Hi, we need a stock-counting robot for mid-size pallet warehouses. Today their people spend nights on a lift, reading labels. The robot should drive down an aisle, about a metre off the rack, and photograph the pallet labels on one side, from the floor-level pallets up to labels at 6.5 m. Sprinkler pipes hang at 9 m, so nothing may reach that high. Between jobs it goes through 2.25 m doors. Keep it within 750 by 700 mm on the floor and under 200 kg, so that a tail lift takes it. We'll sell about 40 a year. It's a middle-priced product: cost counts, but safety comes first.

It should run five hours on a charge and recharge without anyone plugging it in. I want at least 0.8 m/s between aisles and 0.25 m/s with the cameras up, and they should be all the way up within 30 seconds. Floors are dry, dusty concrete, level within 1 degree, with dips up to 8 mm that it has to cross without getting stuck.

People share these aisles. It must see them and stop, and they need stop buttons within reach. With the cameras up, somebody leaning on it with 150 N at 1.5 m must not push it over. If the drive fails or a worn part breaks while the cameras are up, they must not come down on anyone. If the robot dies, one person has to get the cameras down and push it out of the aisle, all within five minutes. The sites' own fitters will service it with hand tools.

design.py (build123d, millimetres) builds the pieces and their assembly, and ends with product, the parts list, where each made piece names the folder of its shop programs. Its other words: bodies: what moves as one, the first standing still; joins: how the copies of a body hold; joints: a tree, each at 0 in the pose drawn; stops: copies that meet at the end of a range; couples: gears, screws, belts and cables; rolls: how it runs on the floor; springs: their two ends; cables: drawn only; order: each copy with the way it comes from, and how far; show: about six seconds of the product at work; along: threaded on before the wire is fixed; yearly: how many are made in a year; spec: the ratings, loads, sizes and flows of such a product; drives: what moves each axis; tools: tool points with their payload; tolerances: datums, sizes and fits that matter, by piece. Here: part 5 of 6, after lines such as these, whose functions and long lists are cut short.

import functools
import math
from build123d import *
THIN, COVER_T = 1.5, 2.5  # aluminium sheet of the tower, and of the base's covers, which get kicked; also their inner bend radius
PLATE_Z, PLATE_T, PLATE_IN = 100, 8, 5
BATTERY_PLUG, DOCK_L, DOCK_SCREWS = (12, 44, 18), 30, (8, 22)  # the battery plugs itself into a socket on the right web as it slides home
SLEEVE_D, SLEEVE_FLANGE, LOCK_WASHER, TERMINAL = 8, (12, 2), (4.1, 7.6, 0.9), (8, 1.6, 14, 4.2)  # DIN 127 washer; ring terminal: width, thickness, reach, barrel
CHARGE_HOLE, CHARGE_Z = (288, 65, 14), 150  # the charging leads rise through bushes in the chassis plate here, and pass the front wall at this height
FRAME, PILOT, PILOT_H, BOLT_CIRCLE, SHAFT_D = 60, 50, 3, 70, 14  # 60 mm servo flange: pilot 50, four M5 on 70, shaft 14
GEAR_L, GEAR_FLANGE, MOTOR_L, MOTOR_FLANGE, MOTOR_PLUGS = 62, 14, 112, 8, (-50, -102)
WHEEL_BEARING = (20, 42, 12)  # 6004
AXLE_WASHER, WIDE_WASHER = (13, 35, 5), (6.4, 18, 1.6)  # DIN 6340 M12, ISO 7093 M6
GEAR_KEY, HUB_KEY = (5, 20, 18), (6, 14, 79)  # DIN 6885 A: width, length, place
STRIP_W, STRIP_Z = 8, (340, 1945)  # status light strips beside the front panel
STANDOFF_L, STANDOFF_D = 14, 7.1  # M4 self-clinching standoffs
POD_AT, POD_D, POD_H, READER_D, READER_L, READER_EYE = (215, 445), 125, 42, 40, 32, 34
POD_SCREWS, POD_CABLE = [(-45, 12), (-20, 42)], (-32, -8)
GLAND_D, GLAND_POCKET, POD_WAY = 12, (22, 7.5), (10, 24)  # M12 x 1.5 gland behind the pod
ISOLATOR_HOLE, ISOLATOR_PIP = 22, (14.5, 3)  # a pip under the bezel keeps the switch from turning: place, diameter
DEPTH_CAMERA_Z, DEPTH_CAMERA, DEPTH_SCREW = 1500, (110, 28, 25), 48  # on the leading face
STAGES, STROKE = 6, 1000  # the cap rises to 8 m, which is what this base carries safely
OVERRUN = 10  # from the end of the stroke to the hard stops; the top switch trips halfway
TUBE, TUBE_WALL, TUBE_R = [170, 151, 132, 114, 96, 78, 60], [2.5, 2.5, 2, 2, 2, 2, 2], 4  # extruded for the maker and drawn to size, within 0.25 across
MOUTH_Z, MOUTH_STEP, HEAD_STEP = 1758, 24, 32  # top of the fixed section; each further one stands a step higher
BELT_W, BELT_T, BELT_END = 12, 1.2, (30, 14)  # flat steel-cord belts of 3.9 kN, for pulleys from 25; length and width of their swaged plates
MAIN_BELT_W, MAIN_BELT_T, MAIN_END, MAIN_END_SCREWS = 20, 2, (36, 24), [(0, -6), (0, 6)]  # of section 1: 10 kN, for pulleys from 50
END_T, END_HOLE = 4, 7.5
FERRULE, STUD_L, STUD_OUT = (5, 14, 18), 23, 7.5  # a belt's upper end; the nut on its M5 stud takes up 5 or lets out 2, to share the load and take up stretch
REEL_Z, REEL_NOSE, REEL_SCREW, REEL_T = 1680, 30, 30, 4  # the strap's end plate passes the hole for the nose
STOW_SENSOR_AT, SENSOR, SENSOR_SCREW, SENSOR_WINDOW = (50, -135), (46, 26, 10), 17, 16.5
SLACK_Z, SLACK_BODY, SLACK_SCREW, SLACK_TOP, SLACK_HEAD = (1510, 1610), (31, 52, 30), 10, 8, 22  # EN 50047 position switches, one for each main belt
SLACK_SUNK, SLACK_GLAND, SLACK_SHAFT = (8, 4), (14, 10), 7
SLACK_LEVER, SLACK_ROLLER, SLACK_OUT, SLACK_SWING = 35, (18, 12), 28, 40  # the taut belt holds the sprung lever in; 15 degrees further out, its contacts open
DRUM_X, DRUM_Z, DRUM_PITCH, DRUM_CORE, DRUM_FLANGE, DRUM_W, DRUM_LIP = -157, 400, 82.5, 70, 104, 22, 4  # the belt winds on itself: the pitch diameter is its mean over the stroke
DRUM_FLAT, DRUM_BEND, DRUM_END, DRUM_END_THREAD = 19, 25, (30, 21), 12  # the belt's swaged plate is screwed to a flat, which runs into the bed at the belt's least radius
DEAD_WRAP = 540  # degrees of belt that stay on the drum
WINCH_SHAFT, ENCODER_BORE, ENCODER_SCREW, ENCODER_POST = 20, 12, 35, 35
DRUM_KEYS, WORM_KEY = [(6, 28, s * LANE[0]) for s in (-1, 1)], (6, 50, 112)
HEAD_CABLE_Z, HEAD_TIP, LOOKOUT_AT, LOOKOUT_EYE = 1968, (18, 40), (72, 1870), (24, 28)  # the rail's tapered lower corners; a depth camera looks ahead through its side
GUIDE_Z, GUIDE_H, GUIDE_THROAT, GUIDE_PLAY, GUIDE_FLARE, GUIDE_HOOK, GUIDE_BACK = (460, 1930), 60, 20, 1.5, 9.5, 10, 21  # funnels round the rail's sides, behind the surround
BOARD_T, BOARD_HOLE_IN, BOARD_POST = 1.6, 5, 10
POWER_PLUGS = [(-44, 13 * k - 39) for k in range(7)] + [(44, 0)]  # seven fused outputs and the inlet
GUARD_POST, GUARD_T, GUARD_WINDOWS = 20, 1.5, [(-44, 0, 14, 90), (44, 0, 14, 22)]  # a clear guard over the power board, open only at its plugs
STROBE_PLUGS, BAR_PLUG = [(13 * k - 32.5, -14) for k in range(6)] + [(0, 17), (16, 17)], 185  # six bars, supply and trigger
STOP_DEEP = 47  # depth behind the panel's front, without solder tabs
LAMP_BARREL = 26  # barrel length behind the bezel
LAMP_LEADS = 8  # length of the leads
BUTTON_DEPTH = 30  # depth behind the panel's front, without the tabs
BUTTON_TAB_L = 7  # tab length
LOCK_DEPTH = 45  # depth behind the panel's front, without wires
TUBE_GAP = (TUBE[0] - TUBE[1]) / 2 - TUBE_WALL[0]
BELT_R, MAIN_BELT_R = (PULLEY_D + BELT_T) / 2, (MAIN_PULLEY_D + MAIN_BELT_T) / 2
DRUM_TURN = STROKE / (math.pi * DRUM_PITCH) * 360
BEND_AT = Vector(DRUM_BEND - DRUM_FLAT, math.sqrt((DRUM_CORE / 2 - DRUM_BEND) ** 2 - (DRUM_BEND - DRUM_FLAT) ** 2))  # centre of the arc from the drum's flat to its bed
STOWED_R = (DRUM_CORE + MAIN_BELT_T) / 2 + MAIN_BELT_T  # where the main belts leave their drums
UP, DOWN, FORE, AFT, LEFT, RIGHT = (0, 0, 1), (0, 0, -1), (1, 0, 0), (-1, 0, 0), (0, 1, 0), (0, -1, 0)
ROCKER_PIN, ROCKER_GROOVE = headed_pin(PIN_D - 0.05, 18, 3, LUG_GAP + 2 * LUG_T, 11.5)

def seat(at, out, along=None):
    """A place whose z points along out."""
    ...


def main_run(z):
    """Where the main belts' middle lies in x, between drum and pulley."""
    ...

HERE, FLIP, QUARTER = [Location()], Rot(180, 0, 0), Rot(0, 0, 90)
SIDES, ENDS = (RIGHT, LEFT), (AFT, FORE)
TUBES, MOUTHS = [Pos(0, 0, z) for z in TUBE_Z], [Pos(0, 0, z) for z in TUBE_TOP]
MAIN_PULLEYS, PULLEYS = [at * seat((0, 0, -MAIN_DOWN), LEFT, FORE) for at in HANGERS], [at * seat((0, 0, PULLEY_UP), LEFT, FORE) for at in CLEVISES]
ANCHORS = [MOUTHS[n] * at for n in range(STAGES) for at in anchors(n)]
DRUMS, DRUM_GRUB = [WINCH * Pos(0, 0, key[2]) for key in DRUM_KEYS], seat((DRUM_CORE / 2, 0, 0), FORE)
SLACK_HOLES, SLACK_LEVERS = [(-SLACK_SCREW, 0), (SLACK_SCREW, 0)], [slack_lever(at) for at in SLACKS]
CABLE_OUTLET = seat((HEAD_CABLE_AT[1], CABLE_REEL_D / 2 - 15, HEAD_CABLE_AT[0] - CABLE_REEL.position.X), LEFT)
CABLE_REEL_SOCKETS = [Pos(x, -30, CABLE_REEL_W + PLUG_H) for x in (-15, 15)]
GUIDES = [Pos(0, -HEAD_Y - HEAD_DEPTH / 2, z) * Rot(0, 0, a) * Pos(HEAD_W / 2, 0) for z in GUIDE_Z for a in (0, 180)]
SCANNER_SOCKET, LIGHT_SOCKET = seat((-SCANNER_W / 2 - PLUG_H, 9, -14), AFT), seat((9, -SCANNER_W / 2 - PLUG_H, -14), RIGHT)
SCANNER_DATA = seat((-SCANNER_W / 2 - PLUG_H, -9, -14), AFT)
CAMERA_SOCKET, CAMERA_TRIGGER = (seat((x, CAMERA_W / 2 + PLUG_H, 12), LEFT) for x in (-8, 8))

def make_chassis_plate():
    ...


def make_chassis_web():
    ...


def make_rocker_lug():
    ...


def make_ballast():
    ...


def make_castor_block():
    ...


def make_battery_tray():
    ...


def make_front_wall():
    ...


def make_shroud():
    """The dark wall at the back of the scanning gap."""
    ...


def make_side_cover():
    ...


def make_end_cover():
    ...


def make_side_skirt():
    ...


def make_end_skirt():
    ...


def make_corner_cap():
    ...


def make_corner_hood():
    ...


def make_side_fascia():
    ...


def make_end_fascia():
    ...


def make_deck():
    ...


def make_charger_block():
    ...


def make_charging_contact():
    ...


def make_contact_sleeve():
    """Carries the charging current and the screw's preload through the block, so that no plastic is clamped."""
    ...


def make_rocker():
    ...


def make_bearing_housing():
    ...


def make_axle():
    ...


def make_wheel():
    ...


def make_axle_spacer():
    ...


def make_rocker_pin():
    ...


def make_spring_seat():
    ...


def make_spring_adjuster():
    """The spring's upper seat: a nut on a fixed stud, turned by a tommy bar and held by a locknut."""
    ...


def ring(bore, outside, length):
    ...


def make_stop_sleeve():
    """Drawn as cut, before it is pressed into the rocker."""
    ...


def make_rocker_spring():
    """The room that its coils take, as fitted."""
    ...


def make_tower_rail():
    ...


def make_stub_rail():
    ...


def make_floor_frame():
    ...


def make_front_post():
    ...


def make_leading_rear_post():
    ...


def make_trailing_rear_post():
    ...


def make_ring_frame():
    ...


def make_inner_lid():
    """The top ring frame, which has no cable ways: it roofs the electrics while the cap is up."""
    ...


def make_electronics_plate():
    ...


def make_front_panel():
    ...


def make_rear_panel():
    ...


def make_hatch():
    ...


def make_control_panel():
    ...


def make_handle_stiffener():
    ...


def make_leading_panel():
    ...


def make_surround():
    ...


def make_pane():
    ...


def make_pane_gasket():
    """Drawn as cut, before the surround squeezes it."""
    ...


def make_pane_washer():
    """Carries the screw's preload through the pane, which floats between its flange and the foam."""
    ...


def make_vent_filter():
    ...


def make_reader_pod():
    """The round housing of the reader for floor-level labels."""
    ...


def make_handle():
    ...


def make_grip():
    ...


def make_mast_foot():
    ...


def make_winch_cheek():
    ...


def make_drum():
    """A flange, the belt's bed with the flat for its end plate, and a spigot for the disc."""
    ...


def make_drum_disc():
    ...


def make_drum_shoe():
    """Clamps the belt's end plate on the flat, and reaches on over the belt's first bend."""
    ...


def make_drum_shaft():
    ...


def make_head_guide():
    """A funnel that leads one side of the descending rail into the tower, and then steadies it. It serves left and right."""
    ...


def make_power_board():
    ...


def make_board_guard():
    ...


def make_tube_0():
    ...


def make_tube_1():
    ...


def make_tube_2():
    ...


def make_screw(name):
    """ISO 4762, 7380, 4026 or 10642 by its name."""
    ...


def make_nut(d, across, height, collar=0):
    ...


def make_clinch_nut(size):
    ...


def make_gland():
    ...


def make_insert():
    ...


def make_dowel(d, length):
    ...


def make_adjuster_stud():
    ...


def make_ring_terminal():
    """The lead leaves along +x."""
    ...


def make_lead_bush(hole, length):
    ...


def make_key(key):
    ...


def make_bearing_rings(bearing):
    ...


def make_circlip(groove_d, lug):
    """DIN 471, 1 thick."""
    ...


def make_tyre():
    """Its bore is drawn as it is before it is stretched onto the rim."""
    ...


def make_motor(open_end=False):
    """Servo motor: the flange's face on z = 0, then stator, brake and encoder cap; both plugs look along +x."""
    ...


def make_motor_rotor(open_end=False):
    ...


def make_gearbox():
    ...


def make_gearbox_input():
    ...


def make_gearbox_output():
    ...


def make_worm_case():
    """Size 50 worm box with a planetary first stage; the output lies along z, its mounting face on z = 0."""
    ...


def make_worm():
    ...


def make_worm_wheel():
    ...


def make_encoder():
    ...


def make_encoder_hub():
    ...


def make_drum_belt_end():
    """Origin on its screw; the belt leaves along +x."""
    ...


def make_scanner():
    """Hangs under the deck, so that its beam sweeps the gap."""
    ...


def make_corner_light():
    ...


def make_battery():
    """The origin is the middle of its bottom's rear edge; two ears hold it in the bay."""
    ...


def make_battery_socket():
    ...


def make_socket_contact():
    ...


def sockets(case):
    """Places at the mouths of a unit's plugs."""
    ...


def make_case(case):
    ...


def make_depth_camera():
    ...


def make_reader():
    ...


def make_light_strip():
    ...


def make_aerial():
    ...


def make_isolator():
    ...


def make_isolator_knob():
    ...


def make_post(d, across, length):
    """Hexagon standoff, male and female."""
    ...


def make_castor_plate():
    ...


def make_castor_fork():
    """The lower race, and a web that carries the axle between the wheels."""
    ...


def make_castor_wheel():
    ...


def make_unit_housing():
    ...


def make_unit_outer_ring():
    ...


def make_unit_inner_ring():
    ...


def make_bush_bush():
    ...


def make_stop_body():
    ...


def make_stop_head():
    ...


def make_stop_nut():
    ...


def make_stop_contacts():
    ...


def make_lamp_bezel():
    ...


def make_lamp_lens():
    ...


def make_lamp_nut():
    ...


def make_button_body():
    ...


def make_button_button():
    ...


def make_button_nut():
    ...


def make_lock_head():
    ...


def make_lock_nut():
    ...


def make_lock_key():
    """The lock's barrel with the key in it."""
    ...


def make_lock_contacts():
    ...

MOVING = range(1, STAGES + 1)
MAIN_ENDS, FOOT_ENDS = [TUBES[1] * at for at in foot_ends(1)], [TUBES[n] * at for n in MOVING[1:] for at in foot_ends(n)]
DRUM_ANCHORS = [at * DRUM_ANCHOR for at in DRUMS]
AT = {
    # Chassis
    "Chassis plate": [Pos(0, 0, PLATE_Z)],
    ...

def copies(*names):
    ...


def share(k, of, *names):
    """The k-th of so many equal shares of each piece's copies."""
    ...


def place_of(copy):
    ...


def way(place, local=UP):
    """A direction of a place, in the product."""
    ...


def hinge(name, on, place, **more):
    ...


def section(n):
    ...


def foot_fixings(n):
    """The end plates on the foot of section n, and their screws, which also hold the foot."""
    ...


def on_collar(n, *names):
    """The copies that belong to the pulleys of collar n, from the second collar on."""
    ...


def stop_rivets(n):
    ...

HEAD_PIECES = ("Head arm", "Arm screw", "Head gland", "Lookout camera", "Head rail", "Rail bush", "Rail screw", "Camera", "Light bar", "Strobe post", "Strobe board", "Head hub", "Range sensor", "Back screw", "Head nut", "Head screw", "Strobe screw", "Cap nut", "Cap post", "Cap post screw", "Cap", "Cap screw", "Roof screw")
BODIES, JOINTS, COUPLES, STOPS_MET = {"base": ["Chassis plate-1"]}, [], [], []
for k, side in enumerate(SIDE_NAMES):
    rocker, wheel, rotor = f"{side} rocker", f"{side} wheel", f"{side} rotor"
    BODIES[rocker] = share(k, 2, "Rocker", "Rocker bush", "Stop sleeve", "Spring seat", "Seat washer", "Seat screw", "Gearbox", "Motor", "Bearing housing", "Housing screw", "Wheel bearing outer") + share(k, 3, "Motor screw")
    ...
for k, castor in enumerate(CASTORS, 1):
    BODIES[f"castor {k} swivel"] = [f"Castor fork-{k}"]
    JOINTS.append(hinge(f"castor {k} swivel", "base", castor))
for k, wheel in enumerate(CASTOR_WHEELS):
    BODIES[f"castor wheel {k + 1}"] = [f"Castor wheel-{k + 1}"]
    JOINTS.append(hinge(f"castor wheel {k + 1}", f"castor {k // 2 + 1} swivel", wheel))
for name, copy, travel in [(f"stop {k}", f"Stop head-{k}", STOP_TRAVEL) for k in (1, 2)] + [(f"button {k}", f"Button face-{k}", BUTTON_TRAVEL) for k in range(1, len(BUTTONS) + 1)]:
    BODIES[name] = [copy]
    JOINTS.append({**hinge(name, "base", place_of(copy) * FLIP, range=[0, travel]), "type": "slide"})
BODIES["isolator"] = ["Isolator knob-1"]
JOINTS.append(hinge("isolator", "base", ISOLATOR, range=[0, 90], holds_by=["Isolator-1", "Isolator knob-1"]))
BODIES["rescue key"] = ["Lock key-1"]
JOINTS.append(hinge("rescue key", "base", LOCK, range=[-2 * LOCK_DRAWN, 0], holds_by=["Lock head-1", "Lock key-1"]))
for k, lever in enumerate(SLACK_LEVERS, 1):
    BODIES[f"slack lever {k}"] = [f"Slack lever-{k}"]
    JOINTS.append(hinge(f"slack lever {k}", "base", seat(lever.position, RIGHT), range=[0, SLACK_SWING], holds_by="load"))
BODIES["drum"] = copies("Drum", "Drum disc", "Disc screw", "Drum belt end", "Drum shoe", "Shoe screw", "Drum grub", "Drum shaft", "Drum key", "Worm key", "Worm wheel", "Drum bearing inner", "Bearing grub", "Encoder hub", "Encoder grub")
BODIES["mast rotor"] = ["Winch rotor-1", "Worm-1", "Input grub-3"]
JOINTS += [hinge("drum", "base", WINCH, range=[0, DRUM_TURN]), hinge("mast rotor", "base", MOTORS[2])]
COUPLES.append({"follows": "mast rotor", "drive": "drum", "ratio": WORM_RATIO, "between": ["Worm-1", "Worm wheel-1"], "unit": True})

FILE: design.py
for n in MOVING:
    mouth = [f"Collar {n}-1", *share(n, STAGES, "Mouth pad", "Collar screw", "Clamp screw"), *share(n, STAGES - 1, "Belt stud", "Belt nut"), *on_collar(n, "Pulley clevis", "Clevis screw", "Pulley pin", "Pulley clip", "Belt keeper")]
    BODIES[section(n)] = [f"Tube {n}-1", f"Foot {n}-1", *share(n - 1, STAGES, "Foot pad", "Pad shim", "Stop stud"), *stop_rivets(n), *sum(foot_fixings(n), []), *(mouth if n < STAGES else copies(*HEAD_PIECES))]
    JOINTS.append({"name": section(n), "type": "slide", "on": section(n - 1), "moves": section(n), "at": list(TUBES[n].position), "axis": UP, "range": [0, STROKE + OVERRUN]})
    # The belts wind on themselves, so the drums' ratio rises by a fifth over the stroke: its mean is given
    COUPLES.append({"follows": section(n), "drive": section(n - 1) if n > 1 else "drum", "ratio": 1 if n > 1 else STROKE / DRUM_TURN, "cable": True})
    STOPS_MET += [{"joint": section(n), "at": 0, "between": [f"Foot {n}-1", f"Foot {n - 1}-1" if n > 1 else "Mast foot-1"]},
                  {"joint": section(n), "at": STROKE + OVERRUN, "between": [share(n - 1, STAGES, "Stop stud")[0], f"Collar {n - 1}-1"]}]
for k, (pulley, bearing) in enumerate(zip(copies("Main pulley", "Pulley"), copies("Main bearing", "Pulley bearing"))):
    BODIES[f"pulley {k + 1}"] = [pulley, bearing]
    JOINTS.append(hinge(f"pulley {k + 1}", section(k // 2), place_of(pulley)))


def paired(first, second, how):
    """Joins the copies of first to those of second, share by share."""
    return [[a, second[k * len(second) // len(first)], how] for k, a in enumerate(first)]


JOINS = [
    *paired(copies("Chassis web", "Rocker lug"), ["Chassis plate-1"], "weld"),  # MIG fillets
    *paired(copies("Mast dowel"), ["Chassis plate-1"], "press"),
    *paired(copies("Rocker bush"), copies("Rocker"), "press"),
    *paired(copies("Wheel bearing outer"), copies("Bearing housing"), "press"),
    *paired(copies("Tyre"), copies("Wheel"), "glue"),  # stretched over a lip onto polyurethane adhesive
    *paired(copies("Stop sleeve"), copies("Rocker"), "press"),
    *paired(copies("Lead bush"), ["Chassis plate-1"], "press"),
    *paired(copies("Main bearing", "Pulley bearing"), copies("Main pulley", "Pulley"), "press"),
    *paired(copies("Main pin", "Pulley pin"), copies("Main hanger", "Pulley clevis"), "press"),
    *paired(copies("Belt keeper"), copies("Pulley clevis"), "press"),
    *paired(copies("Foot pad"), [f"Tube {n}-1" for n in MOVING], "press"),  # the pegs hold the pads while the tubes are nested; then the next tube shuts them in
    *paired(copies("First stop rivet", "Stop rivet"), [f"Tube {n}-1" for n in MOVING], "stake"),
    *paired(copies("Rivet nut"), ["Tube 0-1"], "stake"),
    *paired(copies("Side skirt", "End skirt"), copies("Side cover", "End cover"), "glue"),
    *paired(copies("Light strip"), copies("Front post"), "glue"),
    *paired(copies("Vent filter"), ["Front panel-1"], "glue"),
    *paired(copies("Window standoff"), ["Front panel-1"], "press"),
    *paired(copies("Pod insert"), ["Reader pod-1"], "press"),  # melted in by their knurl
    *paired(copies("Guide insert"), copies("Head guide"), "press"),
    *paired(copies("Hatch nut"), ["Rear panel-1"], "press"),
    *paired(copies("Handle stiffener"), ["Control panel-1"], "glue"),
    *paired(copies("Deck nut"), copies("Chassis web"), "press"),
    *paired(copies("Cap nut", "Head nut", "Rail bush"), ["Head rail-1"], "press"),
    *paired(copies("Ring nut"), copies("Ring frame", "Inner lid"), "press"),
    *paired(copies("Tie nut"), ["Inner lid-1"], "press"),
    *paired(copies("Plate nut", "Rack nut"), ["Electronics plate-1"], "press"),
    *paired(copies("Reel nut"), ["Tube 0-1"], "press"),
]


# Order of assembly. Every screw and grub screw goes in with medium threadlocker.
def put(names, come=UP, travel=60):
    """One step, from a direction of the product."""
    return [{"put": names if isinstance(names, list) else [names], "from": list(come), "travel": travel}]


def fit(names, local=UP, travel=60):
    """Steps for copies that each come from a direction of their own place; screws come along their axis."""
    ways = {}
    for copy in names:
        ways.setdefault(tuple(way(place_of(copy), local)), []).append(copy)
    return [step for come, alike in ways.items() for step in put(alike, come, travel)]


def group(name, first, *steps):
    return [{"group": name, "steps": [{"put": first if isinstance(first, list) else [first]}, *sum(steps, [])]}]


def drive_steps(k):
    own, out = functools.partial(share, k, 2), SIDES[k]
    bearings = [[f"Wheel bearing {race}-{2 * k + j}" for race in ("inner", "outer")] for j in (1, 2)]
    hub = group(f"hub {k}", own("Bearing housing"), fit(bearings[0], DOWN), fit(own("Axle"), DOWN, 120), fit(own("Axle spacer")[:1]), fit(bearings[1]), fit(own("Axle spacer")[1:]), fit(own("Wheel key")))
    gear = group(f"gearbox {k}", own("Gearbox", "Gearbox input", "Gearbox output", "Gearbox key"), fit(own("Motor", "Motor rotor"), DOWN), fit(share(k, 3, "Motor screw", "Input grub")))
    wheel = group(f"wheel {k}", own("Wheel"), fit(own("Tyre")))
    whole = group(f"drive {k}", own("Rocker"), fit(own("Rocker bush")), fit(own("Stop sleeve")), put(f"@gearbox {k}", -Vector(out)), put(f"@hub {k}", out), fit(own("Housing screw")), put(f"@wheel {k}", out, 90),
                  fit(own("Axle washer")), fit(own("Axle nut")), fit(own("Spring seat")), fit(own("Seat washer")), fit(own("Seat screw")), fit(own("Rocker spring")))
    return hub + gear + wheel + whole + put(f"@drive {k}", DOWN, 200) + fit(own("Rocker pin"), DOWN, 110) + fit(own("Rocker clip"), UP, 15)


def pulley_steps(pulleys, bearings, pins, clips, come):
    """Each pulley takes its bearing and goes between the legs that hold it; then its pin is pressed through, and gets its circlips."""
    steps = [step for pulley, bearing in zip(pulleys, bearings) for step in group(pulley, pulley, fit([bearing])) + put(f"@{pulley}", come)]
    return steps + fit(pins, UP, 42) + fit(clips, UP, 6)

def section_steps(n):
    """Section n goes in from above with its belts, and comes out the same way for new pads or belts. Pads and collar then close the mouth of the section outside it.
    Section and collar are held up by 100 while the belts are led through the collar and over its pulleys, and their studs are made fast."""
    own, mouth, (ends, screws) = functools.partial(share, n - 1, STAGES), functools.partial(on_collar, n - 1), foot_fixings(n)
    steps = group(section(n), f"Tube {n}-1", fit(own("Stop stud"), travel=10), fit(stop_rivets(n), travel=20), fit(own("Pad shim"), travel=5), fit(own("Foot pad"), travel=10), put(f"Foot {n}-1", DOWN), fit(ends), fit(screws))
    steps += put(f"@{section(n)}", UP, MOUTH_Z) + put(own("Mouth pad"), UP, 80)
    if n == 1:
        steps += put("Collar 0-1", UP, 80) + fit(own("Clamp screw") + copies("Dog screw"), travel=14) + fit(copies("Tie screw"))
        for k, hanger in enumerate(copies("Main hanger")):
            steps += group(hanger, hanger, pulley_steps(*[share(k, 2, name) for name in ("Main pulley", "Main bearing", "Main pin", "Main clip")], DOWN)) + [{"put": [f"@{hanger}"], "path": [[-14, 0, 0], [0, 0, -80]]}]
        return steps + fit(copies("Hanger screw")) + fit(own("Collar screw"), travel=14) + fit(copies("Drum belt end")) + put(copies("Drum shoe"), AFT) + fit(copies("Shoe screw"))
    steps += put(share(n - 2, STAGES - 1, "Belt stud"), UP, 20)
    nuts = share(n - 2, STAGES - 1, "Belt nut")
    steps += put(nuts, DOWN, 100) if n == 2 else [{"put": [nut], "path": [[0, 0, -STUD_OUT - 0.2], way(place_of(nut), (11, 0, 0)), [0, 0, 120]]} for nut in nuts]
    steps += group(f"collar {n - 1}", f"Collar {n - 1}-1", put(mouth("Pulley clevis")), fit(mouth("Clevis screw")), pulley_steps(mouth("Pulley"), mouth("Pulley bearing"), mouth("Pulley pin"), mouth("Pulley clip"), UP))
    return steps + put(f"@collar {n - 1}", UP, 100) + fit(own("Clamp screw"), travel=14) + fit(own("Collar screw"), travel=14) + fit(mouth("Belt keeper"), travel=25)


def panel_unit(front, behind, nut):
    return fit(front) + fit(nut, DOWN) + fit(behind, DOWN)


ORDER = [
    {"put": ["Chassis plate-1"]}, *[step for k in (0, 1) for step in group(f"web {k}", share(k, 2, "Chassis web"), fit(share(k, 2, "Deck nut"), travel=10)) + put(f"@web {k}")],
    *put(copies("Rocker lug"), DOWN), *put(copies("Mast dowel", "Lead bush")),
    *put(copies("Castor block"), DOWN), *put(copies("Castor plate", "Castor fork", "Castor wheel"), DOWN), *fit(copies("Castor screw"), travel=40),
    *put("Ballast-1", DOWN), *put("Ballast-2", DOWN), *fit(copies("Ballast washer")), *fit(copies("Ballast bolt")),
    *put("Battery tray-1", DOWN), *fit(copies("Tray screw")),
    *group("charger", "Charger block-1", fit(copies("Charging contact")), fit(copies("Contact sleeve"), DOWN), fit(copies("Ring terminal")), fit(copies("Contact washer")), fit(copies("Contact screw"))), *put("@charger", DOWN), *fit(copies("Charger washer")), *fit(copies("Charger screw")),
    *[step for k in (0, 1) for step in group(f"adjuster {k}", share(k, 2, "Adjuster stud"), put(share(k, 2, "Adjuster nut"), DOWN, 80), put(share(k, 2, "Spring adjuster"), DOWN)) + put(f"@adjuster {k}", DOWN, 20)],
    *drive_steps(0), *drive_steps(1),
    *fit(copies("Motor drive", "Converter", "Contactor", "Charge diode", "Main fuse", "Terminal block", "Board post"), travel=130), *fit(copies("Unit screw")), *put("Power board-1"), *fit(copies("Guard post")), *put("Board guard-1"), *fit(copies("Board screw")),
    *group("mast", "Tube 0-1", fit(copies("Reel nut"), travel=10), fit(copies("Rivet nut"), travel=15), put("Mast foot-1", DOWN), fit(copies("Mast screw"))), *put("@mast", UP, 200), *fit(copies("Mast bolt")),
    *put(copies("Battery socket", "Socket contact")), *fit(copies("Socket screw"), travel=15),
    *put("Front wall-1", FORE, 80), *put("Battery-1", AFT, 220), *fit(copies("Battery screw")),
    *put(copies("Shroud"), UP, 150), *fit(copies("Cover screw")[:4]),
    *[step for k, name in enumerate(copies("Side cover", "End cover")) for step in group(f"cover {k}", name, fit([name.replace("cover", "skirt")], DOWN)) + put(f"@cover {k}", (SIDES + ENDS)[k])],
    *fit(copies("Cover screw")[4:]), *put(copies("Corner cap"), UP, 100), *fit(copies("Corner screw")),
    *group("drum bearing", "Winch cheek-1", fit(copies("Drum bearing housing", "Drum bearing outer", "Drum bearing inner"))),
    *group("drum shaft", "Drum shaft-1", fit(["Worm key-1"])), *[step for k in (0, 1) for step in group(f"drum {k}", share(k, 2, "Drum"), fit(share(k, 2, "Drum disc")), fit(share(k, 2, "Disc screw")))],
    *group("winch", "Winch cheek-2", put(copies("Worm case", "Worm", "Worm wheel"), LEFT), fit(copies("Worm screw")), put("@drum shaft", LEFT, 300),
           fit(["Drum key-2"]), put("@drum 1", RIGHT, 200), fit(["Drum key-1"]), put("@drum 0", RIGHT, 120), fit(copies("Drum grub"), travel=30), put("@drum bearing", RIGHT, 90),
           fit(copies("Winch motor", "Winch rotor"), DOWN), fit(share(2, 3, "Motor screw", "Input grub"))),
    *group("frame", "Floor frame-1", put(copies("Front post", "Leading rear post", "Trailing rear post")), fit(copies("Post screw"))),
    *group("deck", "Deck-1", put(copies("Side fascia", "End fascia"), DOWN), fit(copies("Fascia screw")), put(copies("Scanner hood", "Light hood"), DOWN), put(copies("Scanner", "Corner light"), DOWN), fit(copies("Scanner screw")),
           put(copies("Tower rail", "Stub rail")), put("@frame"), fit(copies("Tower bolt")), put("@winch", UP, 300), fit(copies("Cheek screw")),
           fit(copies("Drum bearing washer")), fit(copies("Drum bearing bolt")), fit(copies("Bearing grub"), travel=25),  # last, when the bearing has settled on the shaft
           fit(copies("Encoder post"), travel=15), fit(copies("Encoder", "Encoder hub"), travel=25), fit(copies("Encoder screw", "Encoder grub"), travel=25), put("Rescue pack-1"), fit(copies("Rescue screw"))),
    *put("@deck", UP, MOUTH_Z), *fit(copies("Deck screw")),
    *group("electronics", "Electronics plate-1", fit(copies("Plate nut", "Rack nut"), travel=10), fit(copies("Inertial sensor", "Safety controller", "Navigation computer", "Image computer", "Ethernet switch", "Wireless router")), fit(copies("Rack screw"))),
    *put("@electronics", FORE, 200), *fit(copies("Plate screw")[:2]),
    *group("middle ring", "Ring frame-1", fit(share(0, 2, "Ring nut"), travel=10)), *put("@middle ring", UP, 950), *fit(share(0, 2, "Ring screw") + copies("Plate screw")[2:]),
    *group("top ring", "Inner lid-1", fit(share(1, 2, "Ring nut") + copies("Tie nut"), travel=10)), *put("@top ring", UP, 280), *fit(share(1, 2, "Ring screw")),
    *[step for n in MOVING for step in section_steps(n)],
    # The arrest strap's plate goes in through the hole for the reel's nose before section 1 is lowered; until now the reel has hung by its strap
    *fit(copies("Limit sensor", "Arrest reel", "Cable reel"), travel=15), *fit(copies("Sensor screw", "Top sensor screw", "Reel screw", "Cable reel screw"), travel=20),
    *put(copies("Slack switch", "Slack lever"), AFT), *fit(copies("Slack screw"), travel=40),
    *group("arm", "Head arm-1", fit(["Head gland-1"])), *put("@arm"), *fit(copies("Arm screw"), travel=15),
    *group("head", "Head rail-1", fit(copies("Cap nut", "Head nut", "Rail bush"), travel=10), fit(copies("Camera", "Light bar", "Strobe post", "Head hub", "Range sensor", "Lookout camera")), fit(copies("Back screw", "Head screw")), fit(["Strobe board-1"]), fit(copies("Strobe screw"))),
    *put("@head", RIGHT, 100), *fit(copies("Rail screw")), *put(copies("Cap post"), UP, 20), *fit(copies("Cap post screw"), travel=30), *put("Cap-1"), *fit(copies("Cap screw", "Roof screw")),
    *group("pod", "Reader pod-1", put(copies("Pod insert", "Reader"), LEFT)),
    *group("front", "Front panel-1", fit(copies("Window standoff", "Vent filter"), DOWN), fit(["Cable gland-1"]), fit(["Gland nut-1"]), put("@pod", RIGHT), fit(["Grip-1"]), fit(copies("Inside screw"))),
    *group("rear", "Rear panel-1", fit(copies("Hatch nut"), travel=10), fit(copies("Aerial")), fit(copies("Aerial nut")), panel_unit(["Button body-3", "Button face-3"], [], ["Button nut-3"]),
           panel_unit(copies("Lock head", "Lock key"), copies("Lock contacts"), copies("Lock nut")), fit(["Hatch-1"]), fit(copies("Hatch screw"))),
    *group("controls", "Control panel-1", panel_unit(share(0, 2, "Stop body", "Stop head"), ["Stop contacts-1"], ["Stop nut-1"]), panel_unit(copies("Lamp bezel", "Lamp lens"), [], copies("Lamp nut")),
           panel_unit(copies("Button body")[:2] + copies("Button face")[:2], [], copies("Button nut")[:2]), fit(["Isolator-1"], DOWN), fit(["Isolator bezel-1"]), fit(["Isolator knob-1"]),
           fit(["Handle stiffener-1"], DOWN), fit(["Handle-1"]), fit(copies("Handle screw"))),
    *group("leading", "Leading panel-1", panel_unit(share(1, 2, "Stop body", "Stop head"), ["Stop contacts-2"], ["Stop nut-2"]), fit(["Depth camera-1"], DOWN), fit(copies("Depth screw"))),
    *[step for k, guide in enumerate(copies("Head guide")) for step in group(guide, guide, fit(share(k, 4, "Guide insert"))) + [{"put": [f"@{guide}"], "path": [way(GUIDES[k], (GUIDE_HOOK + 2, 0, 0)), [0, -100, 0]]}]],
    *fit(copies("Light strip")), *put("@front", RIGHT), *fit(copies("Guide screw")),
    *group("pane", "Pane-1", fit(copies("Pane washer"), DOWN), fit(["Pane gasket-1"])), *put("@pane", RIGHT), *fit(["Surround-1"]), *fit(copies("Window screw")),
    *put("@rear", LEFT), *put("@controls", AFT), *put("@leading", FORE), *fit(copies("Panel screw")),
]


# Belts and cables
# The flat belts are drawn by their thickness. Cables are tied to posts and plates every 200; ties and the cores inside a sheath aren't drawn
BEND = 3.2  # a cable's bend radius, in diameters
RED, BLACK, GREY, GREEN, YELLOW, AMBER, VIOLET = "#b02018 plastic", "black rubber", "grey plastic", "#2e7d46 plastic", "#d8b41c plastic", "#d8641c plastic", "#6a3d9a plastic"
BODY_OF = {copy: body for body, members in BODIES.items() for copy in members}
CASE_OF = {"Motor drive": "drive", "Converter": "converter", "Contactor": "contactor", "Charge diode": "diode", "Rescue pack": "rescue", "Main fuse": "fuse", "Terminal block": "block", "Inertial sensor": "inertial", "Safety controller": "safety",
           "Navigation computer": "computer", "Image computer": "computer", "Ethernet switch": "switch", "Wireless router": "router", "Head hub": "hub", "Range sensor": "ranger", "Lookout camera": "lookout"}


def port(copy, place):
    """Where a cable leaves a copy: along the z of a place on it."""
    return BODY_OF.get(copy, "base"), place_of(copy) * place


def plug(copy, k=0):
    return port(copy, sockets(CASE_OF[copy.rsplit("-", 1)[0]])[k])


def behind(copy, depth, y=0):
    return port(copy, Pos(0, y, -depth) * FLIP)


def header(copy, at, height):
    return port(copy, Pos(*at, BOARD_T + height))


def point(body, at, direction):
    return [body, [round(v, 2) + 0 for v in Vector(at)], [round(v, 4) + 0 for v in Vector(direction).normalized()]]


def cable(d, finish, through):
    return {"d": d, "finish": finish, "through": through}


def wire(d, finish, start, end, lanes="", flexes=None):
    """A cable in straight runs with round corners. Lanes: "z200" runs to that height, a bare "z" to the end's; from corner number flexes on it moves with its end."""
    corners = [start[1].position]
    for lane in lanes.split():
        at = list(corners[-1])
        for leg in lane.split(","):
            k = "xyz".index(leg[0])
            at[k] = float(leg[1:]) if leg[1:] else list(end[1].position)[k]
        corners.append(Vector(at))
    corners.append(end[1].position)
    through = [point(start[0], corners[0], way(start[1]))]
    for k in range(1, len(corners) - 1):
        body, come, go = end[0] if flexes and k >= flexes else start[0], (corners[k] - corners[k - 1]).normalized(), (corners[k + 1] - corners[k]).normalized()
        half = math.radians(come.get_angle(go)) / 2
        reach, rise = BEND * d * math.tan(half), BEND * d * (1 / math.cos(half) - 1)
        through += [point(body, corners[k] - come * reach, come), point(body, corners[k] + (go - come).normalized() * rise, come + go), point(body, corners[k] + go * reach, go)]
    return cable(d, finish, through + [point(end[0], corners[-1], way(end[1], DOWN))])


def wrap(body, place, r, angles):
    """Points round the z of a place, in the order of the angles."""
    sense = math.copysign(1, angles[-1] - angles[0])
    return [point(body, (place * Rot(0, 0, a) * Pos(r, 0)).position, way(place * Rot(0, 0, a), (0, sense, 0))) for a in angles]


def belt_end(n, place, size):
    return point(section(n), (place * Pos(size[0] - END_HOLE, 0, END_T / 2)).position, DOWN)


def main_belt(k):
    """Lifts section 1: from its plate on the drum, round the bend and the bed, past its switch's roller and over a main pulley."""
    drum, bed = DRUMS[k], (DRUM_CORE + MAIN_BELT_T) / 2
    start = [point("drum", (DRUM_ANCHORS[k] * Pos(DRUM_END[0] - END_HOLE, 0, MAIN_BELT_T / 2)).position, way(drum, LEFT))]
    bend = wrap("drum", drum * Pos(BEND_AT), DRUM_BEND + MAIN_BELT_T / 2, (150, 120, 90, 60))
    turns = [wrap("drum" if a > 150 else "base", drum, bed if a > 60 else STOWED_R, (a, a - 1))[0] for a in range(DEAD_WRAP - 150, -1, -30)]
    roller = (SLACK_LEVERS[k] * Pos(SLACK_LEVER, 0, SLACK_OUT)).position
    run = [point("base", (main_run(z), roller.Y, z), (main_run(1) - main_run(0), 0, 1)) for z in (DRUM_Z + DRUM_FLANGE, roller.Z)]
    return cable(MAIN_BELT_T, BLACK, start + bend + turns + run + wrap("base", MAIN_PULLEYS[k], MAIN_BELT_R, range(0, -181, -30)) + [belt_end(1, MAIN_ENDS[k], MAIN_END)])


def lift_belt(k):
    """Lifts one of the further sections: from its stud on the collar two sections down, over a pulley of the section between."""
    n, ferrule = k // 2 + 2, ANCHORS[k] * Pos(0, 0, STUD_L - STUD_OUT + FERRULE[2])
    return cable(BELT_T, BLACK, [point(section(n - 2), ferrule.position, UP), *wrap(section(n - 1), PULLEYS[k], BELT_R, range(0, -181, -30)), belt_end(n, FOOT_ENDS[k], BELT_END)])


def arrest_strap():
    return cable(MAIN_BELT_T, AMBER, [point("base", (TUBE[1] / 2 + TUBE_GAP / 2, 0, REEL_Z - REEL_NOSE / 2), DOWN), belt_end(1, MAIN_ENDS[2], MAIN_END)])


def motor_plug(k, j):
    return port(copies("Motor", "Winch motor")[k - 1], seat((FRAME / 2 + 8, 0, MOTOR_PLUGS[j]), FORE))


def battery_pole(s):
    return port(copies("Socket contact")[s > 0], Pos(0, 0, DOCK_L))


def contact_lug(k):
    return port(f"Ring terminal-{k}", seat((TERMINAL[2], 0, TERMINAL[3] / 2), FORE))


def diode_pole(k, s):
    return "base", plug("Charge diode-1", k)[1] * Pos(2.5 * s, 0)


def sensor_lead(k):
    return port(f"Limit sensor-{k}", seat((SENSOR[0] / 2, 0, SENSOR[2] / 2), FORE))


def slack_lead(k):
    return port(f"Slack switch-{k}", seat((0, SLACK_TOP - SLACK_BODY[1] - SLACK_GLAND[1], SLACK_BODY[2] / 2), RIGHT))


def button_lead(k):
    return behind(f"Button body-{k}", BUTTON_DEPTH + BUTTON_TAB_L)


def strip_lead(k):
    return port(f"Light strip-{k}", Pos(0, STRIP_Z[0] + 10 - sum(STRIP_Z) / 2) * FLIP)


LOCK_LEAD, ISOLATOR_AUXILIARY = port("Lock contacts-1", Pos(-10, 0, -LOCK_DEPTH) * FLIP), port("Isolator-1", Pos(16, 0, -THIN - 36) * FLIP)
READER_LEAD = port("Reader-1", seat(Vector(POD_CABLE).normalized() * READER_D / 2 + Vector(0, 0, 18), POD_CABLE))

# Supply rails
#   25.6 V battery: protection board, blind-mate socket, 50 A main fuse, isolator, block.
#   Drive bus, 30 A rated and 90 A for two seconds: block, contactors 1 and 2 in series, then from drive to drive. Each drive feeds one motor and its brake, and reads its encoder.
#   Charging, 20 A: contacts, diode, 25 A fuse beside the main one, battery. It joins ahead of the isolator, so that OFF leaves every load dead on the dock too, and the battery still charges.
#     The diode keeps the contacts dead off the dock, and needs no power to let the dock charge a flat battery.
#   24 V, 10 A: 15 A fuse in the block, power board, whose seven fuses feed safety controller, Ethernet switch, the navigation computer's outputs, converter, both corner lights and the rescue pack.
#   19 V, 4 A: converter to both computers. 48 V PoE, 2 A: switch to the router, and through the cable reel to the hub, which feeds cameras, range sensor and strobe board (24 V).
#   Rescue, 24 V 1 A from its own battery: while one button on the rear panel is held, it frees the wheels' brakes, and the robot is pushed with 35 N.
#     The key switch frees the winch's brake, and opens the stop circuit. The worm (45% efficient, 3 degrees of lead) locks itself and holds the mast, which is wound down behind the hatch:
#     1160 turns of the motor's hexagon, under a minute with a cordless angle drill. Both outputs need the pack's enabling loop, through the isolator's auxiliary contact and each stop button's third.
# Motion: a CAN bus runs from the navigation computer through the three drives (setpoints, odometry) to the battery's gauge. Both scanners send their scans by Ethernet.
# Stop circuit: both stop buttons, both scanners, the reset button, the key switch and the top, stowed and two slack-belt switches go to the safety controller. It ramps the drives down, takes their torque (STO),
#   and opens contactors 1 and 2, so that the brakes close. It also reads the tilt sensor, the drum's encoder and the cable reel's, and passes them on to the navigation computer.
#   A main belt that goes slack or breaks lets its roller out, and so opens the circuit. If the head's height by the reel is 15 off that by the drum, a section has stuck, and the winch stops.
#   The belts of sections 2 to 6 have no switch: either of a pair bears its section four to forty times over, and they are inspected at each service.
# The mast rises only on a floor that is level within 1.5 degrees. While it is off its stowed switch, the safety controller holds the drives to 0.3 m/s (SLS), and they brake at 0.3 m/s2.
#   The robot then drives forward only, and stops for what the head's lookout camera sees in its way.
# Navigation computer: start button, lamps, status strips. Image computer: depth camera, floor-level reader. The cameras expose together, and the top one triggers the strobe board.
CABLES = [
    *[main_belt(k) for k in range(len(MAIN_PULLEYS))], *[lift_belt(k) for k in range(len(PULLEYS))], arrest_strap(),
    # Battery, fuse, isolator and block
    wire(6, RED, battery_pole(1), plug("Main fuse-1", 0), "x95 y-20 x y"),
    wire(6, RED, plug("Main fuse-1", 1), behind("Isolator-1", THIN + 44, -14), "z175 x200 z350 y100 x90 z590 x-95 y60 x-180 y z"),
    wire(6, RED, behind("Isolator-1", THIN + 44, 14), plug("Terminal block-1", 5), "x-170 z520 y60 x-110 y125 x-70 z225 x y"),
    wire(6, BLACK, battery_pole(-1), plug("Terminal block-1", 3), "x145 y x"),
    # Drive bus, two thin-wall cores of 6 mm2 in a braid
    wire(8, AMBER, plug("Terminal block-1", 0), plug("Contactor-2", 1), "z220 y-140 x y"),
    wire(8, AMBER, plug("Contactor-2", 0), plug("Contactor-1", 1), "z220 y-30 x100 y x"),
    wire(8, AMBER, plug("Contactor-1", 0), plug("Motor drive-1", 2), "z200 y-235 x100 z x"),
    wire(8, AMBER, plug("Motor drive-1", 4), plug("Motor drive-2", 0), "y-225 z205 y225 z"),
    wire(8, AMBER, plug("Motor drive-2", 2), plug("Motor drive-3", 0), "y225 z205 y145 x y225 z"),
    # Motors with their brakes, and encoders
    wire(6, AMBER, plug("Motor drive-1", 0), motor_plug(1, 0), "y-216 x100 y-174 x61 z y", flexes=5),
    wire(4, GREEN, plug("Motor drive-1", 1), motor_plug(1, 1), "y-228 z118 x72 y-174 z y", flexes=5),
    wire(6, AMBER, plug("Motor drive-2", 4), motor_plug(2, 0), "y216 x100 y174 x61 z y", flexes=5),
    wire(4, GREEN, plug("Motor drive-2", 3), motor_plug(2, 1), "y228 z118 x72 y174 z y", flexes=5),
    wire(6, AMBER, plug("Motor drive-3", 2), motor_plug(3, 0), "y220 z195 y130 x-95 z275 y170 z564 y"),
    wire(4, GREEN, plug("Motor drive-3", 1), motor_plug(3, 1), "y210 z195 y140 z225 x-90 z270 y175 z616 y"),
    # Charging
    wire(4, RED, diode_pole(0, -1), plug("Main fuse-1", 2), "z212 x y"),
    wire(4, BLACK, diode_pole(0, 1), plug("Terminal block-1", 2), "z196 y30 x y"),
    wire(4, RED, contact_lug(1), diode_pole(1, -1), "z150 x225 y z185 x"),
    wire(4, BLACK, contact_lug(2), diode_pole(1, 1), "z150 x z200 y"),
    # 24 V and 19 V
    wire(5, GREY, plug("Terminal block-1", 1), header("Power board-1", POWER_PLUGS[-1], 11), "z215 x210 y x"),
    wire(4, GREY, header("Power board-1", POWER_PLUGS[0], 11), plug("Safety controller-1", 8), "z225 x210 y-70 z x"),
    wire(4, GREY, header("Power board-1", POWER_PLUGS[1], 11), plug("Ethernet switch-1", 0), "z225 x215 z270 x245 z x"),
    wire(4, GREY, header("Power board-1", POWER_PLUGS[2], 11), plug("Navigation computer-1", 0), "z225 x190,y88 z x"),
    wire(4, GREY, header("Power board-1", POWER_PLUGS[3], 11), plug("Converter-1", 2), "z200 x y-210 z"),
    wire(3, GREY, header("Power board-1", POWER_PLUGS[4], 11), port("Corner light-2", LIGHT_SOCKET), "z x95 y-150 x"),
    wire(3, GREY, header("Power board-1", POWER_PLUGS[5], 11), port("Corner light-1", LIGHT_SOCKET), "z205 x185 y170 z180 x265 z y200 x"),
    wire(4, GREY, plug("Converter-1", 0), plug("Navigation computer-1", 6), "y-215 z200 x-120 y-95 x190 z x"),
    wire(4, GREY, plug("Converter-1", 1), plug("Image computer-1", 6), "y-240 z205 x200 y-105 z x"),
    # Stop circuit and limit switches
    wire(4, YELLOW, plug("Safety controller-1", 9), plug("Motor drive-1", 3), "y-85 x z165 y-145 z195 y-210 z"),
    wire(4, YELLOW, plug("Safety controller-1", 0), plug("Motor drive-2", 1), "y105 x z195 y210 z"),
    wire(4, YELLOW, plug("Safety controller-1", 1), plug("Motor drive-3", 4), "y100 x200 z205 x y210 z"),
    wire(4, YELLOW, plug("Safety controller-1", 2), port("Scanner-1", SCANNER_SOCKET), "y145 x-55 z x"),
    wire(4, YELLOW, plug("Safety controller-1", 10), port("Scanner-2", SCANNER_SOCKET), "y-105 x190 z195 x230 y-170 z165 x260 z y-200 x"),
    wire(4, YELLOW, plug("Safety controller-1", 11), plug("Contactor-1", 2), "y-85 x133 z270 x z205 y"),
    wire(4, YELLOW, plug("Safety controller-1", 12), plug("Contactor-2", 2), "y-88 x133 y x"),
    wire(4, YELLOW, plug("Safety controller-1", 3), behind("Stop contacts-1", STOP_DEEP), "y105 x95 y75 z y"),
    wire(4, YELLOW, plug("Safety controller-1", 4), behind("Stop contacts-2", STOP_DEEP), "y x115 z"),
    wire(4, YELLOW, plug("Safety controller-1", 5), button_lead(2), "y120 z500 x-120 y72 x-185 y z"),
    wire(4, YELLOW, plug("Safety controller-1", 15), sensor_lead(1), "y-170 z y75 x"),
    wire(4, YELLOW, plug("Safety controller-1", 6), slack_lead(2), "y110 x-60 z545 x y"),
    wire(4, YELLOW, plug("Safety controller-1", 13), slack_lead(1), "y-100 x110 y100 x-50 z535 x y"),
    wire(4, YELLOW, plug("Safety controller-1", 14), sensor_lead(2), "y z"),
    wire(3, YELLOW, plug("Safety controller-1", 16), plug("Inertial sensor-1"), "x205 y-35 z x"),
    wire(4, YELLOW, plug("Safety controller-1", 17), port("Encoder-1", seat((0, 38, 26), LEFT)), "x210 z465 y115 x y"),
    wire(4, YELLOW, plug("Safety controller-1", 18), port("Cable reel-1", CABLE_REEL_SOCKETS[0]), "x210 y-45 z y"),
    # CAN bus
    wire(4, VIOLET, plug("Navigation computer-1", 7), plug("Motor drive-1", 5), "y-95 x195 z205 y-215 z135 x z"),
    wire(4, VIOLET, plug("Motor drive-1", 6), plug("Motor drive-2", 5), "y-210 x145 z195 y210 x z"),
    wire(4, VIOLET, plug("Motor drive-2", 6), plug("Motor drive-3", 5), "y220 x145 z215 x z"),
    wire(4, VIOLET, plug("Motor drive-3", 6), port("Battery socket-1", seat((DOCK_L, 0, 0), FORE)), "y215 x-220 z205 y x-75 z"),
    # Rescue
    wire(3, GREY, header("Power board-1", POWER_PLUGS[6], 11), plug("Rescue pack-1", 2), "z220 x180 y105 z340 y x"),
    wire(3, BLACK, plug("Rescue pack-1", 3), button_lead(3), "z340 y95 z x"),
    wire(3, BLACK, plug("Rescue pack-1", 4), LOCK_LEAD, "z y115 x"),
    wire(3, BLACK, plug("Rescue pack-1", 6), ISOLATOR_AUXILIARY, "z y100 x-90 y65 x-190 y"),
    wire(3, YELLOW, plug("Rescue pack-1", 7), plug("Safety controller-1", 19), "z500 x220 y z"),
    wire(3, AMBER, plug("Rescue pack-1", 1), plug("Motor drive-1", 7), "z340 x120 y-105 x170 z205 y-220 z x"),
    wire(3, AMBER, plug("Rescue pack-1", 5), plug("Motor drive-2", 7), "z340 y105 x170 z195 y210 z x"),
    wire(3, AMBER, plug("Rescue pack-1", 0), plug("Motor drive-3", 7), "z340 x-90 z200 y110 x y210 z"),
    # Data, lamps and aerials
    wire(4, GREEN, plug("Safety controller-1", 7), plug("Navigation computer-1", 1), "y105 x125 z x"),
    wire(4, GREEN, plug("Navigation computer-1", 11), plug("Ethernet switch-1", 3), "y-115 x105 z x"),
    wire(4, GREEN, plug("Image computer-1", 11), plug("Ethernet switch-1", 4), "y-105 x115 z x"),
    wire(4, GREEN, plug("Ethernet switch-1", 5), plug("Wireless router-1", 2), "y-60 x175 z x"),
    wire(4, GREEN, plug("Ethernet switch-1", 7), port("Scanner-1", SCANNER_DATA), "x185 z835 y75 z y150 x"),
    wire(4, GREEN, plug("Ethernet switch-1", 6), port("Scanner-2", SCANNER_DATA), "x205 y-105 z195 y-180 x255 x,y-210,z"),
    wire(4, BLACK, plug("Navigation computer-1", 3), button_lead(1), "y110 z785 x-200 z y"),
    wire(3, BLACK, plug("Navigation computer-1", 4), behind("Lamp bezel-2", LAMP_BARREL + LAMP_LEADS), "y100 z x-210 y"),
    wire(3, BLACK, plug("Navigation computer-1", 5), behind("Lamp bezel-1", LAMP_BARREL + LAMP_LEADS), "y100 x-100 z830 x-180 y z"),
    wire(3, BLACK, plug("Navigation computer-1", 9), strip_lead(2), "y-165 x z"),
    wire(3, BLACK, plug("Navigation computer-1", 10), strip_lead(1), "y-165 x235 z265 x z"),
    wire(4, BLACK, plug("Image computer-1", 5), behind("Depth camera-1", DEPTH_CAMERA[2]), "y85 x190 y z"),
    wire(3, BLACK, READER_LEAD, plug("Image computer-1", 7), "x183,z437 y-100 z x"),
    wire(3, BLACK, plug("Wireless router-1", 0), behind("Aerial-1", 14), "y175 z y155 x"),
    wire(3, BLACK, plug("Wireless router-1", 1), behind("Aerial-2", 14), "y105 z1095 x-95 y80 z x"),
    # Up the mast, and on the head
    wire(6, BLACK, plug("Ethernet switch-1", 1), port("Cable reel-1", CABLE_REEL_SOCKETS[1]), "y70 x190 y z"),
    wire(6, BLACK, port("Cable reel-1", CABLE_OUTLET), plug("Head hub-1", 4), f"z{HEAD_CABLE_Z} x y-130 z1900 y,z1870", flexes=1),
    wire(4, BLACK, plug("Head hub-1", 0), port("Camera-1", CAMERA_SOCKET), "z1730 x-80 z420 x"),
    wire(4, BLACK, plug("Head hub-1", 3), port("Camera-2", CAMERA_SOCKET), "z1720 x80 z970 x"),
    wire(4, BLACK, plug("Head hub-1", 1), port("Camera-3", CAMERA_SOCKET), "z1720 x-60 z1625 x"),
    wire(3, BLACK, plug("Head hub-1", 2), header("Strobe board-1", STROBE_PLUGS[6], 7), "z1730 x y-145 z"),
    wire(3, BLACK, port("Camera-3", CAMERA_TRIGGER), header("Strobe board-1", STROBE_PLUGS[7], 7), "z1662 x-12 y-142 x z"),
    wire(3, BLACK, plug("Head hub-1", 5), plug("Range sensor-1"), "z1892 y-142 x y"),
    wire(3, BLACK, plug("Head hub-1", 6), plug("Lookout camera-1"), "z1846 y-152 z y"),
    wire(3, BLACK, header("Strobe board-1", STROBE_PLUGS[0], 7), header("Light bar-1", (0, BAR_PLUG), 7), "y-145 x-85 z x"),
    wire(3, BLACK, header("Strobe board-1", STROBE_PLUGS[1], 7), header("Light bar-2", (0, BAR_PLUG), 7), "y-140 z1650 x-85 z x"),
    wire(3, BLACK, header("Strobe board-1", STROBE_PLUGS[2], 7), header("Light bar-3", (0, BAR_PLUG), 7), "y-150 x z"),
    wire(3, BLACK, header("Strobe board-1", STROBE_PLUGS[3], 7), header("Light bar-6", (0, BAR_PLUG), 7), "y-150 x z"),
    wire(3, BLACK, header("Strobe board-1", STROBE_PLUGS[4], 7), header("Light bar-5", (0, BAR_PLUG), 7), "y-140 z1650 x85 z x"),
    wire(3, BLACK, header("Strobe board-1", STROBE_PLUGS[5], 7), header("Light bar-4", (0, BAR_PLUG), 7), "y-145 x85 z x"),
]


def each(name, piece):
    return [at * piece for at in AT[name]]


if __name__ == "__main__":
    assembly = Compound(children=[
        *each("Chassis plate", make_chassis_plate()),  # Chassis plate
        *each("Chassis web", make_chassis_web()),  # Chassis web
        *each("Rocker lug", make_rocker_lug()),  # Rocker lug
        *each("Ballast", make_ballast()),  # Ballast
        *each("Ballast bolt", make_screw("ISO4762 M8x50")),  # Ballast bolt
        *each("Ballast washer", ring(8.4, 16, 1.6)),  # Ballast washer
        *each("Castor block", make_castor_block()),  # Castor block
        *each("Castor plate", make_castor_plate()),  # Castor plate
        *each("Castor fork", make_castor_fork()),  # Castor fork
        *each("Castor wheel", make_castor_wheel()),  # Castor wheel
        *each("Castor screw", make_screw("ISO7380 M8x30")),  # Castor screw
        *each("Battery tray", make_battery_tray()),  # Battery tray
        *each("Tray screw", make_screw("ISO7380 M6x10")),  # Tray screw
        *each("Battery", make_battery()),  # Battery
        *each("Battery socket", make_battery_socket()),  # Battery socket
        *each("Socket contact", make_socket_contact()),  # Socket contact
        *each("Socket screw", make_screw("ISO4762 M4x12")),  # Socket screw
        *each("Battery screw", make_screw("ISO7380 M5x8")),  # Battery screw
        *each("Front wall", make_front_wall()),  # Front wall
        *each("Charger block", make_charger_block()),  # Charger block
        *each("Charger washer", ring(*WIDE_WASHER)),  # Charger washer
        *each("Charger screw", make_screw("ISO4762 M6x45")),  # Charger screw
        *each("Charging contact", make_charging_contact()),  # Charging contact
        *each("Contact sleeve", make_contact_sleeve()),  # Contact sleeve
        *each("Ring terminal", make_ring_terminal()),  # Ring terminal
        *each("Contact washer", ring(*LOCK_WASHER)),  # Contact washer
        *each("Contact screw", make_screw("ISO4762 M4x35")),  # Contact screw
        *each("Lead bush", make_lead_bush(CHARGE_HOLE[2], PLATE_T)),  # Lead bush
        *each("Rocker", make_rocker()),  # Rocker
        *each("Rocker bush", make_bush_bush()),  # Rocker bush
        *each("Rocker pin", make_rocker_pin()),  # Rocker pin
        *each("Rocker clip", make_circlip(ROCKER_GROOVE[0], 3.3)),  # Rocker clip
        *each("Stop sleeve", make_stop_sleeve()),  # Stop sleeve
        *each("Spring seat", make_spring_seat()),  # Spring seat
        *each("Seat washer", ring(*WIDE_WASHER)),  # Seat washer
        *each("Seat screw", make_screw("ISO4762 M6x45")),  # Seat screw
        *each("Rocker spring", make_rocker_spring()),  # Rocker spring
        *each("Spring adjuster", make_spring_adjuster()),  # Spring adjuster
        *each("Adjuster stud", make_adjuster_stud()),  # Adjuster stud
        *each("Adjuster nut", make_nut(10, 16, 5)),  # Adjuster nut
        *each("Gearbox", make_gearbox()),  # Gearbox
        *each("Gearbox input", make_gearbox_input()),  # Gearbox input
        *each("Gearbox output", make_gearbox_output()),  # Gearbox output
        *each("Gearbox key", make_key(GEAR_KEY)),  # Gearbox key
        *each("Motor", make_motor()),  # Motor
        *each("Motor rotor", make_motor_rotor()),  # Motor rotor
        *each("Input grub", make_screw("ISO4026 M4x5")),  # Input grub
        *each("Motor screw", make_screw("ISO4762 M5x20")),  # Motor screw
        *each("Bearing housing", make_bearing_housing()),  # Bearing housing
        *each("Housing screw", make_screw("ISO4762 M5x50")),  # Housing screw
        *each("Wheel bearing inner", make_bearing_rings(WHEEL_BEARING)[0]),  # Wheel bearing inner
        *each("Wheel bearing outer", make_bearing_rings(WHEEL_BEARING)[1]),  # Wheel bearing outer
        *each("Axle", make_axle()),  # Axle
        *each("Axle spacer", make_axle_spacer()),  # Axle spacer
        *each("Wheel key", make_key(HUB_KEY)),  # Wheel key
        *each("Wheel", make_wheel()),  # Wheel
        *each("Tyre", make_tyre()),  # Tyre
        *each("Axle washer", ring(*AXLE_WASHER)),  # Axle washer
        *each("Axle nut", make_nut(12, 18, 10.8, 3.6)),  # Axle nut
        *each("Motor drive", make_case("drive")),  # Motor drive
        *each("Converter", make_case("converter")),  # Converter
        *each("Contactor", make_case("contactor")),  # Contactor
        *each("Charge diode", make_case("diode")),  # Charge diode
        *each("Main fuse", make_case("fuse")),  # Main fuse
        *each("Terminal block", make_case("block")),  # Terminal block
        *each("Unit screw", make_screw("ISO4762 M4x8")),  # Unit screw
        *each("Board post", make_post(3, 5.5, BOARD_POST)),  # Board post
        *each("Power board", make_power_board()),  # Power board
        *each("Guard post", make_post(3, 5.5, GUARD_POST)),  # Guard post
        *each("Board guard", make_board_guard()),  # Board guard
        *each("Board screw", make_screw("ISO7380 M3x6")),  # Board screw
        *each("Shroud", make_shroud()),  # Shroud
        *each("Side cover", make_side_cover()),  # Side cover
        *each("End cover", make_end_cover()),  # End cover
        *each("Side skirt", make_side_skirt()),  # Side skirt
        *each("End skirt", make_end_skirt()),  # End skirt
        *each("Cover screw", make_screw("ISO7380 M5x8")),  # Cover screw
        *each("Corner cap", make_corner_cap()),  # Corner cap
        *each("Corner screw", make_screw("ISO7380 M5x12")),  # Corner screw

        *each("Deck", make_deck()),  # Deck
        *each("Deck nut", make_clinch_nut(6)),  # Deck nut
        *each("Deck screw", make_screw("ISO10642 M6x20")),  # Deck screw
        *each("Side fascia", make_side_fascia()),  # Side fascia
        *each("End fascia", make_end_fascia()),  # End fascia
        *each("Fascia screw", make_screw("ISO7380 M4x8")),  # Fascia screw
        *each("Scanner hood", make_corner_hood()),  # Scanner hood
        *each("Light hood", make_corner_hood()),  # Light hood
        *each("Scanner", make_scanner()),  # Scanner
        *each("Corner light", make_corner_light()),  # Corner light
        *each("Scanner screw", make_screw("ISO10642 M4x20")),  # Scanner screw
        *each("Tower rail", make_tower_rail()),  # Tower rail
        *each("Stub rail", make_stub_rail()),  # Stub rail
        *each("Floor frame", make_floor_frame()),  # Floor frame
        *each("Tower bolt", make_screw("ISO4762 M8x30")),  # Tower bolt
        *each("Front post", make_front_post()),  # Front post
        *each("Leading rear post", make_leading_rear_post()),  # Leading rear post
        *each("Trailing rear post", make_trailing_rear_post()),  # Trailing rear post
        *each("Post screw", make_screw("ISO10642 M6x20")),  # Post screw
        *each("Ring frame", make_ring_frame()),  # Ring frame
        *each("Inner lid", make_inner_lid()),  # Inner lid
        *each("Ring nut", make_clinch_nut(4)),  # Ring nut
        *each("Ring screw", make_screw("ISO10642 M4x10")),  # Ring screw
        *each("Tie nut", make_clinch_nut(5)),  # Tie nut
        *each("Tie screw", make_screw("ISO4762 M5x30")),  # Tie screw
        *each("Electronics plate", make_electronics_plate()),  # Electronics plate
        *each("Plate nut", make_clinch_nut(5)),  # Plate nut
        *each("Plate screw", make_screw("ISO7380 M5x8")),  # Plate screw
        *each("Inertial sensor", make_case("inertial")),  # Inertial sensor
        *each("Safety controller", make_case("safety")),  # Safety controller
        *each("Navigation computer", make_case("computer")),  # Navigation computer
        *each("Image computer", make_case("computer")),  # Image computer
        *each("Ethernet switch", make_case("switch")),  # Ethernet switch
        *each("Wireless router", make_case("router")),  # Wireless router
        *each("Rack nut", make_clinch_nut(4)),  # Rack nut
        *each("Rack screw", make_screw("ISO4762 M4x8")),  # Rack screw
        *each("Rescue pack", make_case("rescue")),  # Rescue pack
        *each("Rescue screw", make_screw("ISO4762 M4x8")),  # Rescue screw
        *each("Front panel", make_front_panel()),  # Front panel
        *each("Rear panel", make_rear_panel()),  # Rear panel
        *each("Hatch", make_hatch()),  # Hatch
        *each("Hatch nut", make_clinch_nut(4)),  # Hatch nut
        *each("Hatch screw", make_screw("ISO7380 M4x6")),  # Hatch screw
        *each("Control panel", make_control_panel()),  # Control panel
        *each("Leading panel", make_leading_panel()),  # Leading panel
        *each("Panel screw", make_screw("ISO7380 M4x6")),  # Panel screw
        *each("Light strip", make_light_strip()),  # Light strip
        *each("Window standoff", ring(4, STANDOFF_D, STANDOFF_L)),  # Window standoff
        *each("Pane", make_pane()),  # Pane
        *each("Pane gasket", make_pane_gasket()),  # Pane gasket
        *each("Pane washer", make_pane_washer()),  # Pane washer
        *each("Surround", make_surround()),  # Surround
        *each("Window screw", make_screw("ISO7380 M4x16")),  # Window screw
        *each("Head guide", make_head_guide()),  # Head guide
        *each("Guide insert", make_insert()),  # Guide insert
        *each("Guide screw", make_screw("ISO7380 M4x8")),  # Guide screw
        *each("Vent filter", make_vent_filter()),  # Vent filter
        *each("Reader pod", make_reader_pod()),  # Reader pod
        *each("Reader", make_reader()),  # Reader
        *each("Cable gland", make_gland()),  # Cable gland
        *each("Gland nut", make_nut(GLAND_D, 18, 6)),  # Gland nut
        *each("Pod insert", make_insert()),  # Pod insert
        *each("Grip", make_grip()),  # Grip
        *each("Handle", make_handle()),  # Handle
        *each("Inside screw", make_screw("ISO7380 M4x8")),  # Inside screw
        *each("Handle stiffener", make_handle_stiffener()),  # Handle stiffener
        *each("Handle screw", make_screw("ISO4762 M4x14")),  # Handle screw
        *each("Stop body", make_stop_body()),  # Stop body
        *each("Stop head", make_stop_head()),  # Stop head
        *each("Stop nut", make_stop_nut()),  # Stop nut
        *each("Stop contacts", make_stop_contacts()),  # Stop contacts
        *each("Lamp bezel", make_lamp_bezel()),  # Lamp bezel
        *each("Lamp lens", make_lamp_lens()),  # Lamp lens
        *each("Lamp nut", make_lamp_nut()),  # Lamp nut
        *each("Button body", make_button_body()),  # Button body
        *each("Button face", make_button_button()),  # Button face
        *each("Button nut", make_button_nut()),  # Button nut
        *each("Lock head", make_lock_head()),  # Lock head
        *each("Lock nut", make_lock_nut()),  # Lock nut
        *each("Lock key", make_lock_key()),  # Lock key
        *each("Lock contacts", make_lock_contacts()),  # Lock contacts
        *each("Isolator", make_isolator()),  # Isolator
        *each("Isolator knob", make_isolator_knob()),  # Isolator knob
        *each("Isolator bezel", ring(ISOLATOR_HOLE, 34, 10)),  # Isolator bezel
        *each("Depth camera", make_depth_camera()),  # Depth camera
        *each("Depth screw", make_screw("ISO7380 M4x8")),  # Depth screw
        *each("Aerial", make_aerial()),  # Aerial
        *each("Aerial nut", make_nut(12, 18, 6)),  # Aerial nut
        *each("Winch cheek", make_winch_cheek()),  # Winch cheek
        *each("Cheek screw", make_screw("ISO4762 M8x16")),  # Cheek screw
        *each("Drum bearing housing", make_unit_housing()),  # Drum bearing housing
        *each("Drum bearing outer", make_unit_outer_ring()),  # Drum bearing outer
        *each("Drum bearing inner", make_unit_inner_ring()),  # Drum bearing inner
        *each("Bearing grub", make_screw("ISO4026 M6x4")),  # Bearing grub
        *each("Drum bearing washer", ring(10.5, 20, 2)),  # Drum bearing washer
        *each("Drum bearing bolt", make_screw("ISO4762 M10x25")),  # Drum bearing bolt
        *each("Drum", make_drum()),  # Drum
        *each("Drum disc", make_drum_disc()),  # Drum disc
        *each("Disc screw", make_screw("ISO7380 M4x10")),  # Disc screw
        *each("Drum belt end", make_drum_belt_end()),  # Drum belt end
        *each("Drum shoe", make_drum_shoe()),  # Drum shoe
        *each("Shoe screw", make_screw("ISO7380 M6x16")),  # Shoe screw
        *each("Drum grub", make_screw("ISO4026 M6x10")),  # Drum grub
        *each("Drum shaft", make_drum_shaft()),  # Drum shaft
        *each("Drum key", make_key(DRUM_KEYS[0])),  # Drum key
        *each("Worm key", make_key(WORM_KEY)),  # Worm key
        *each("Worm case", make_worm_case()),  # Worm case
        *each("Worm", make_worm()),  # Worm
        *each("Worm wheel", make_worm_wheel()),  # Worm wheel
        *each("Worm screw", make_screw("ISO4762 M8x20")),  # Worm screw
        *each("Winch motor", make_motor(open_end=True)),  # Winch motor
        *each("Winch rotor", make_motor_rotor(open_end=True)),  # Winch rotor
        *each("Encoder", make_encoder()),  # Encoder
        *each("Encoder hub", make_encoder_hub()),  # Encoder hub
        *each("Encoder grub", make_screw("ISO4026 M4x4")),  # Encoder grub
        *each("Encoder post", make_post(4, 7, ENCODER_POST)),  # Encoder post
        *each("Encoder screw", make_screw("ISO4762 M4x8")),  # Encoder screw
        *each("Mast foot", make_mast_foot()),  # Mast foot
        *each("Mast dowel", make_dowel(8, 20)),  # Mast dowel
        *each("Mast bolt", make_screw("ISO4762 M8x30")),  # Mast bolt
        *each("Mast screw", make_screw("ISO7380 M6x16")),  # Mast screw
        *each("Tube 0", make_tube_0()),  # Tube 0
        *each("Tube 1", make_tube_1()),  # Tube 1
        *each("Tube 2", make_tube_2()),  # Tube 2
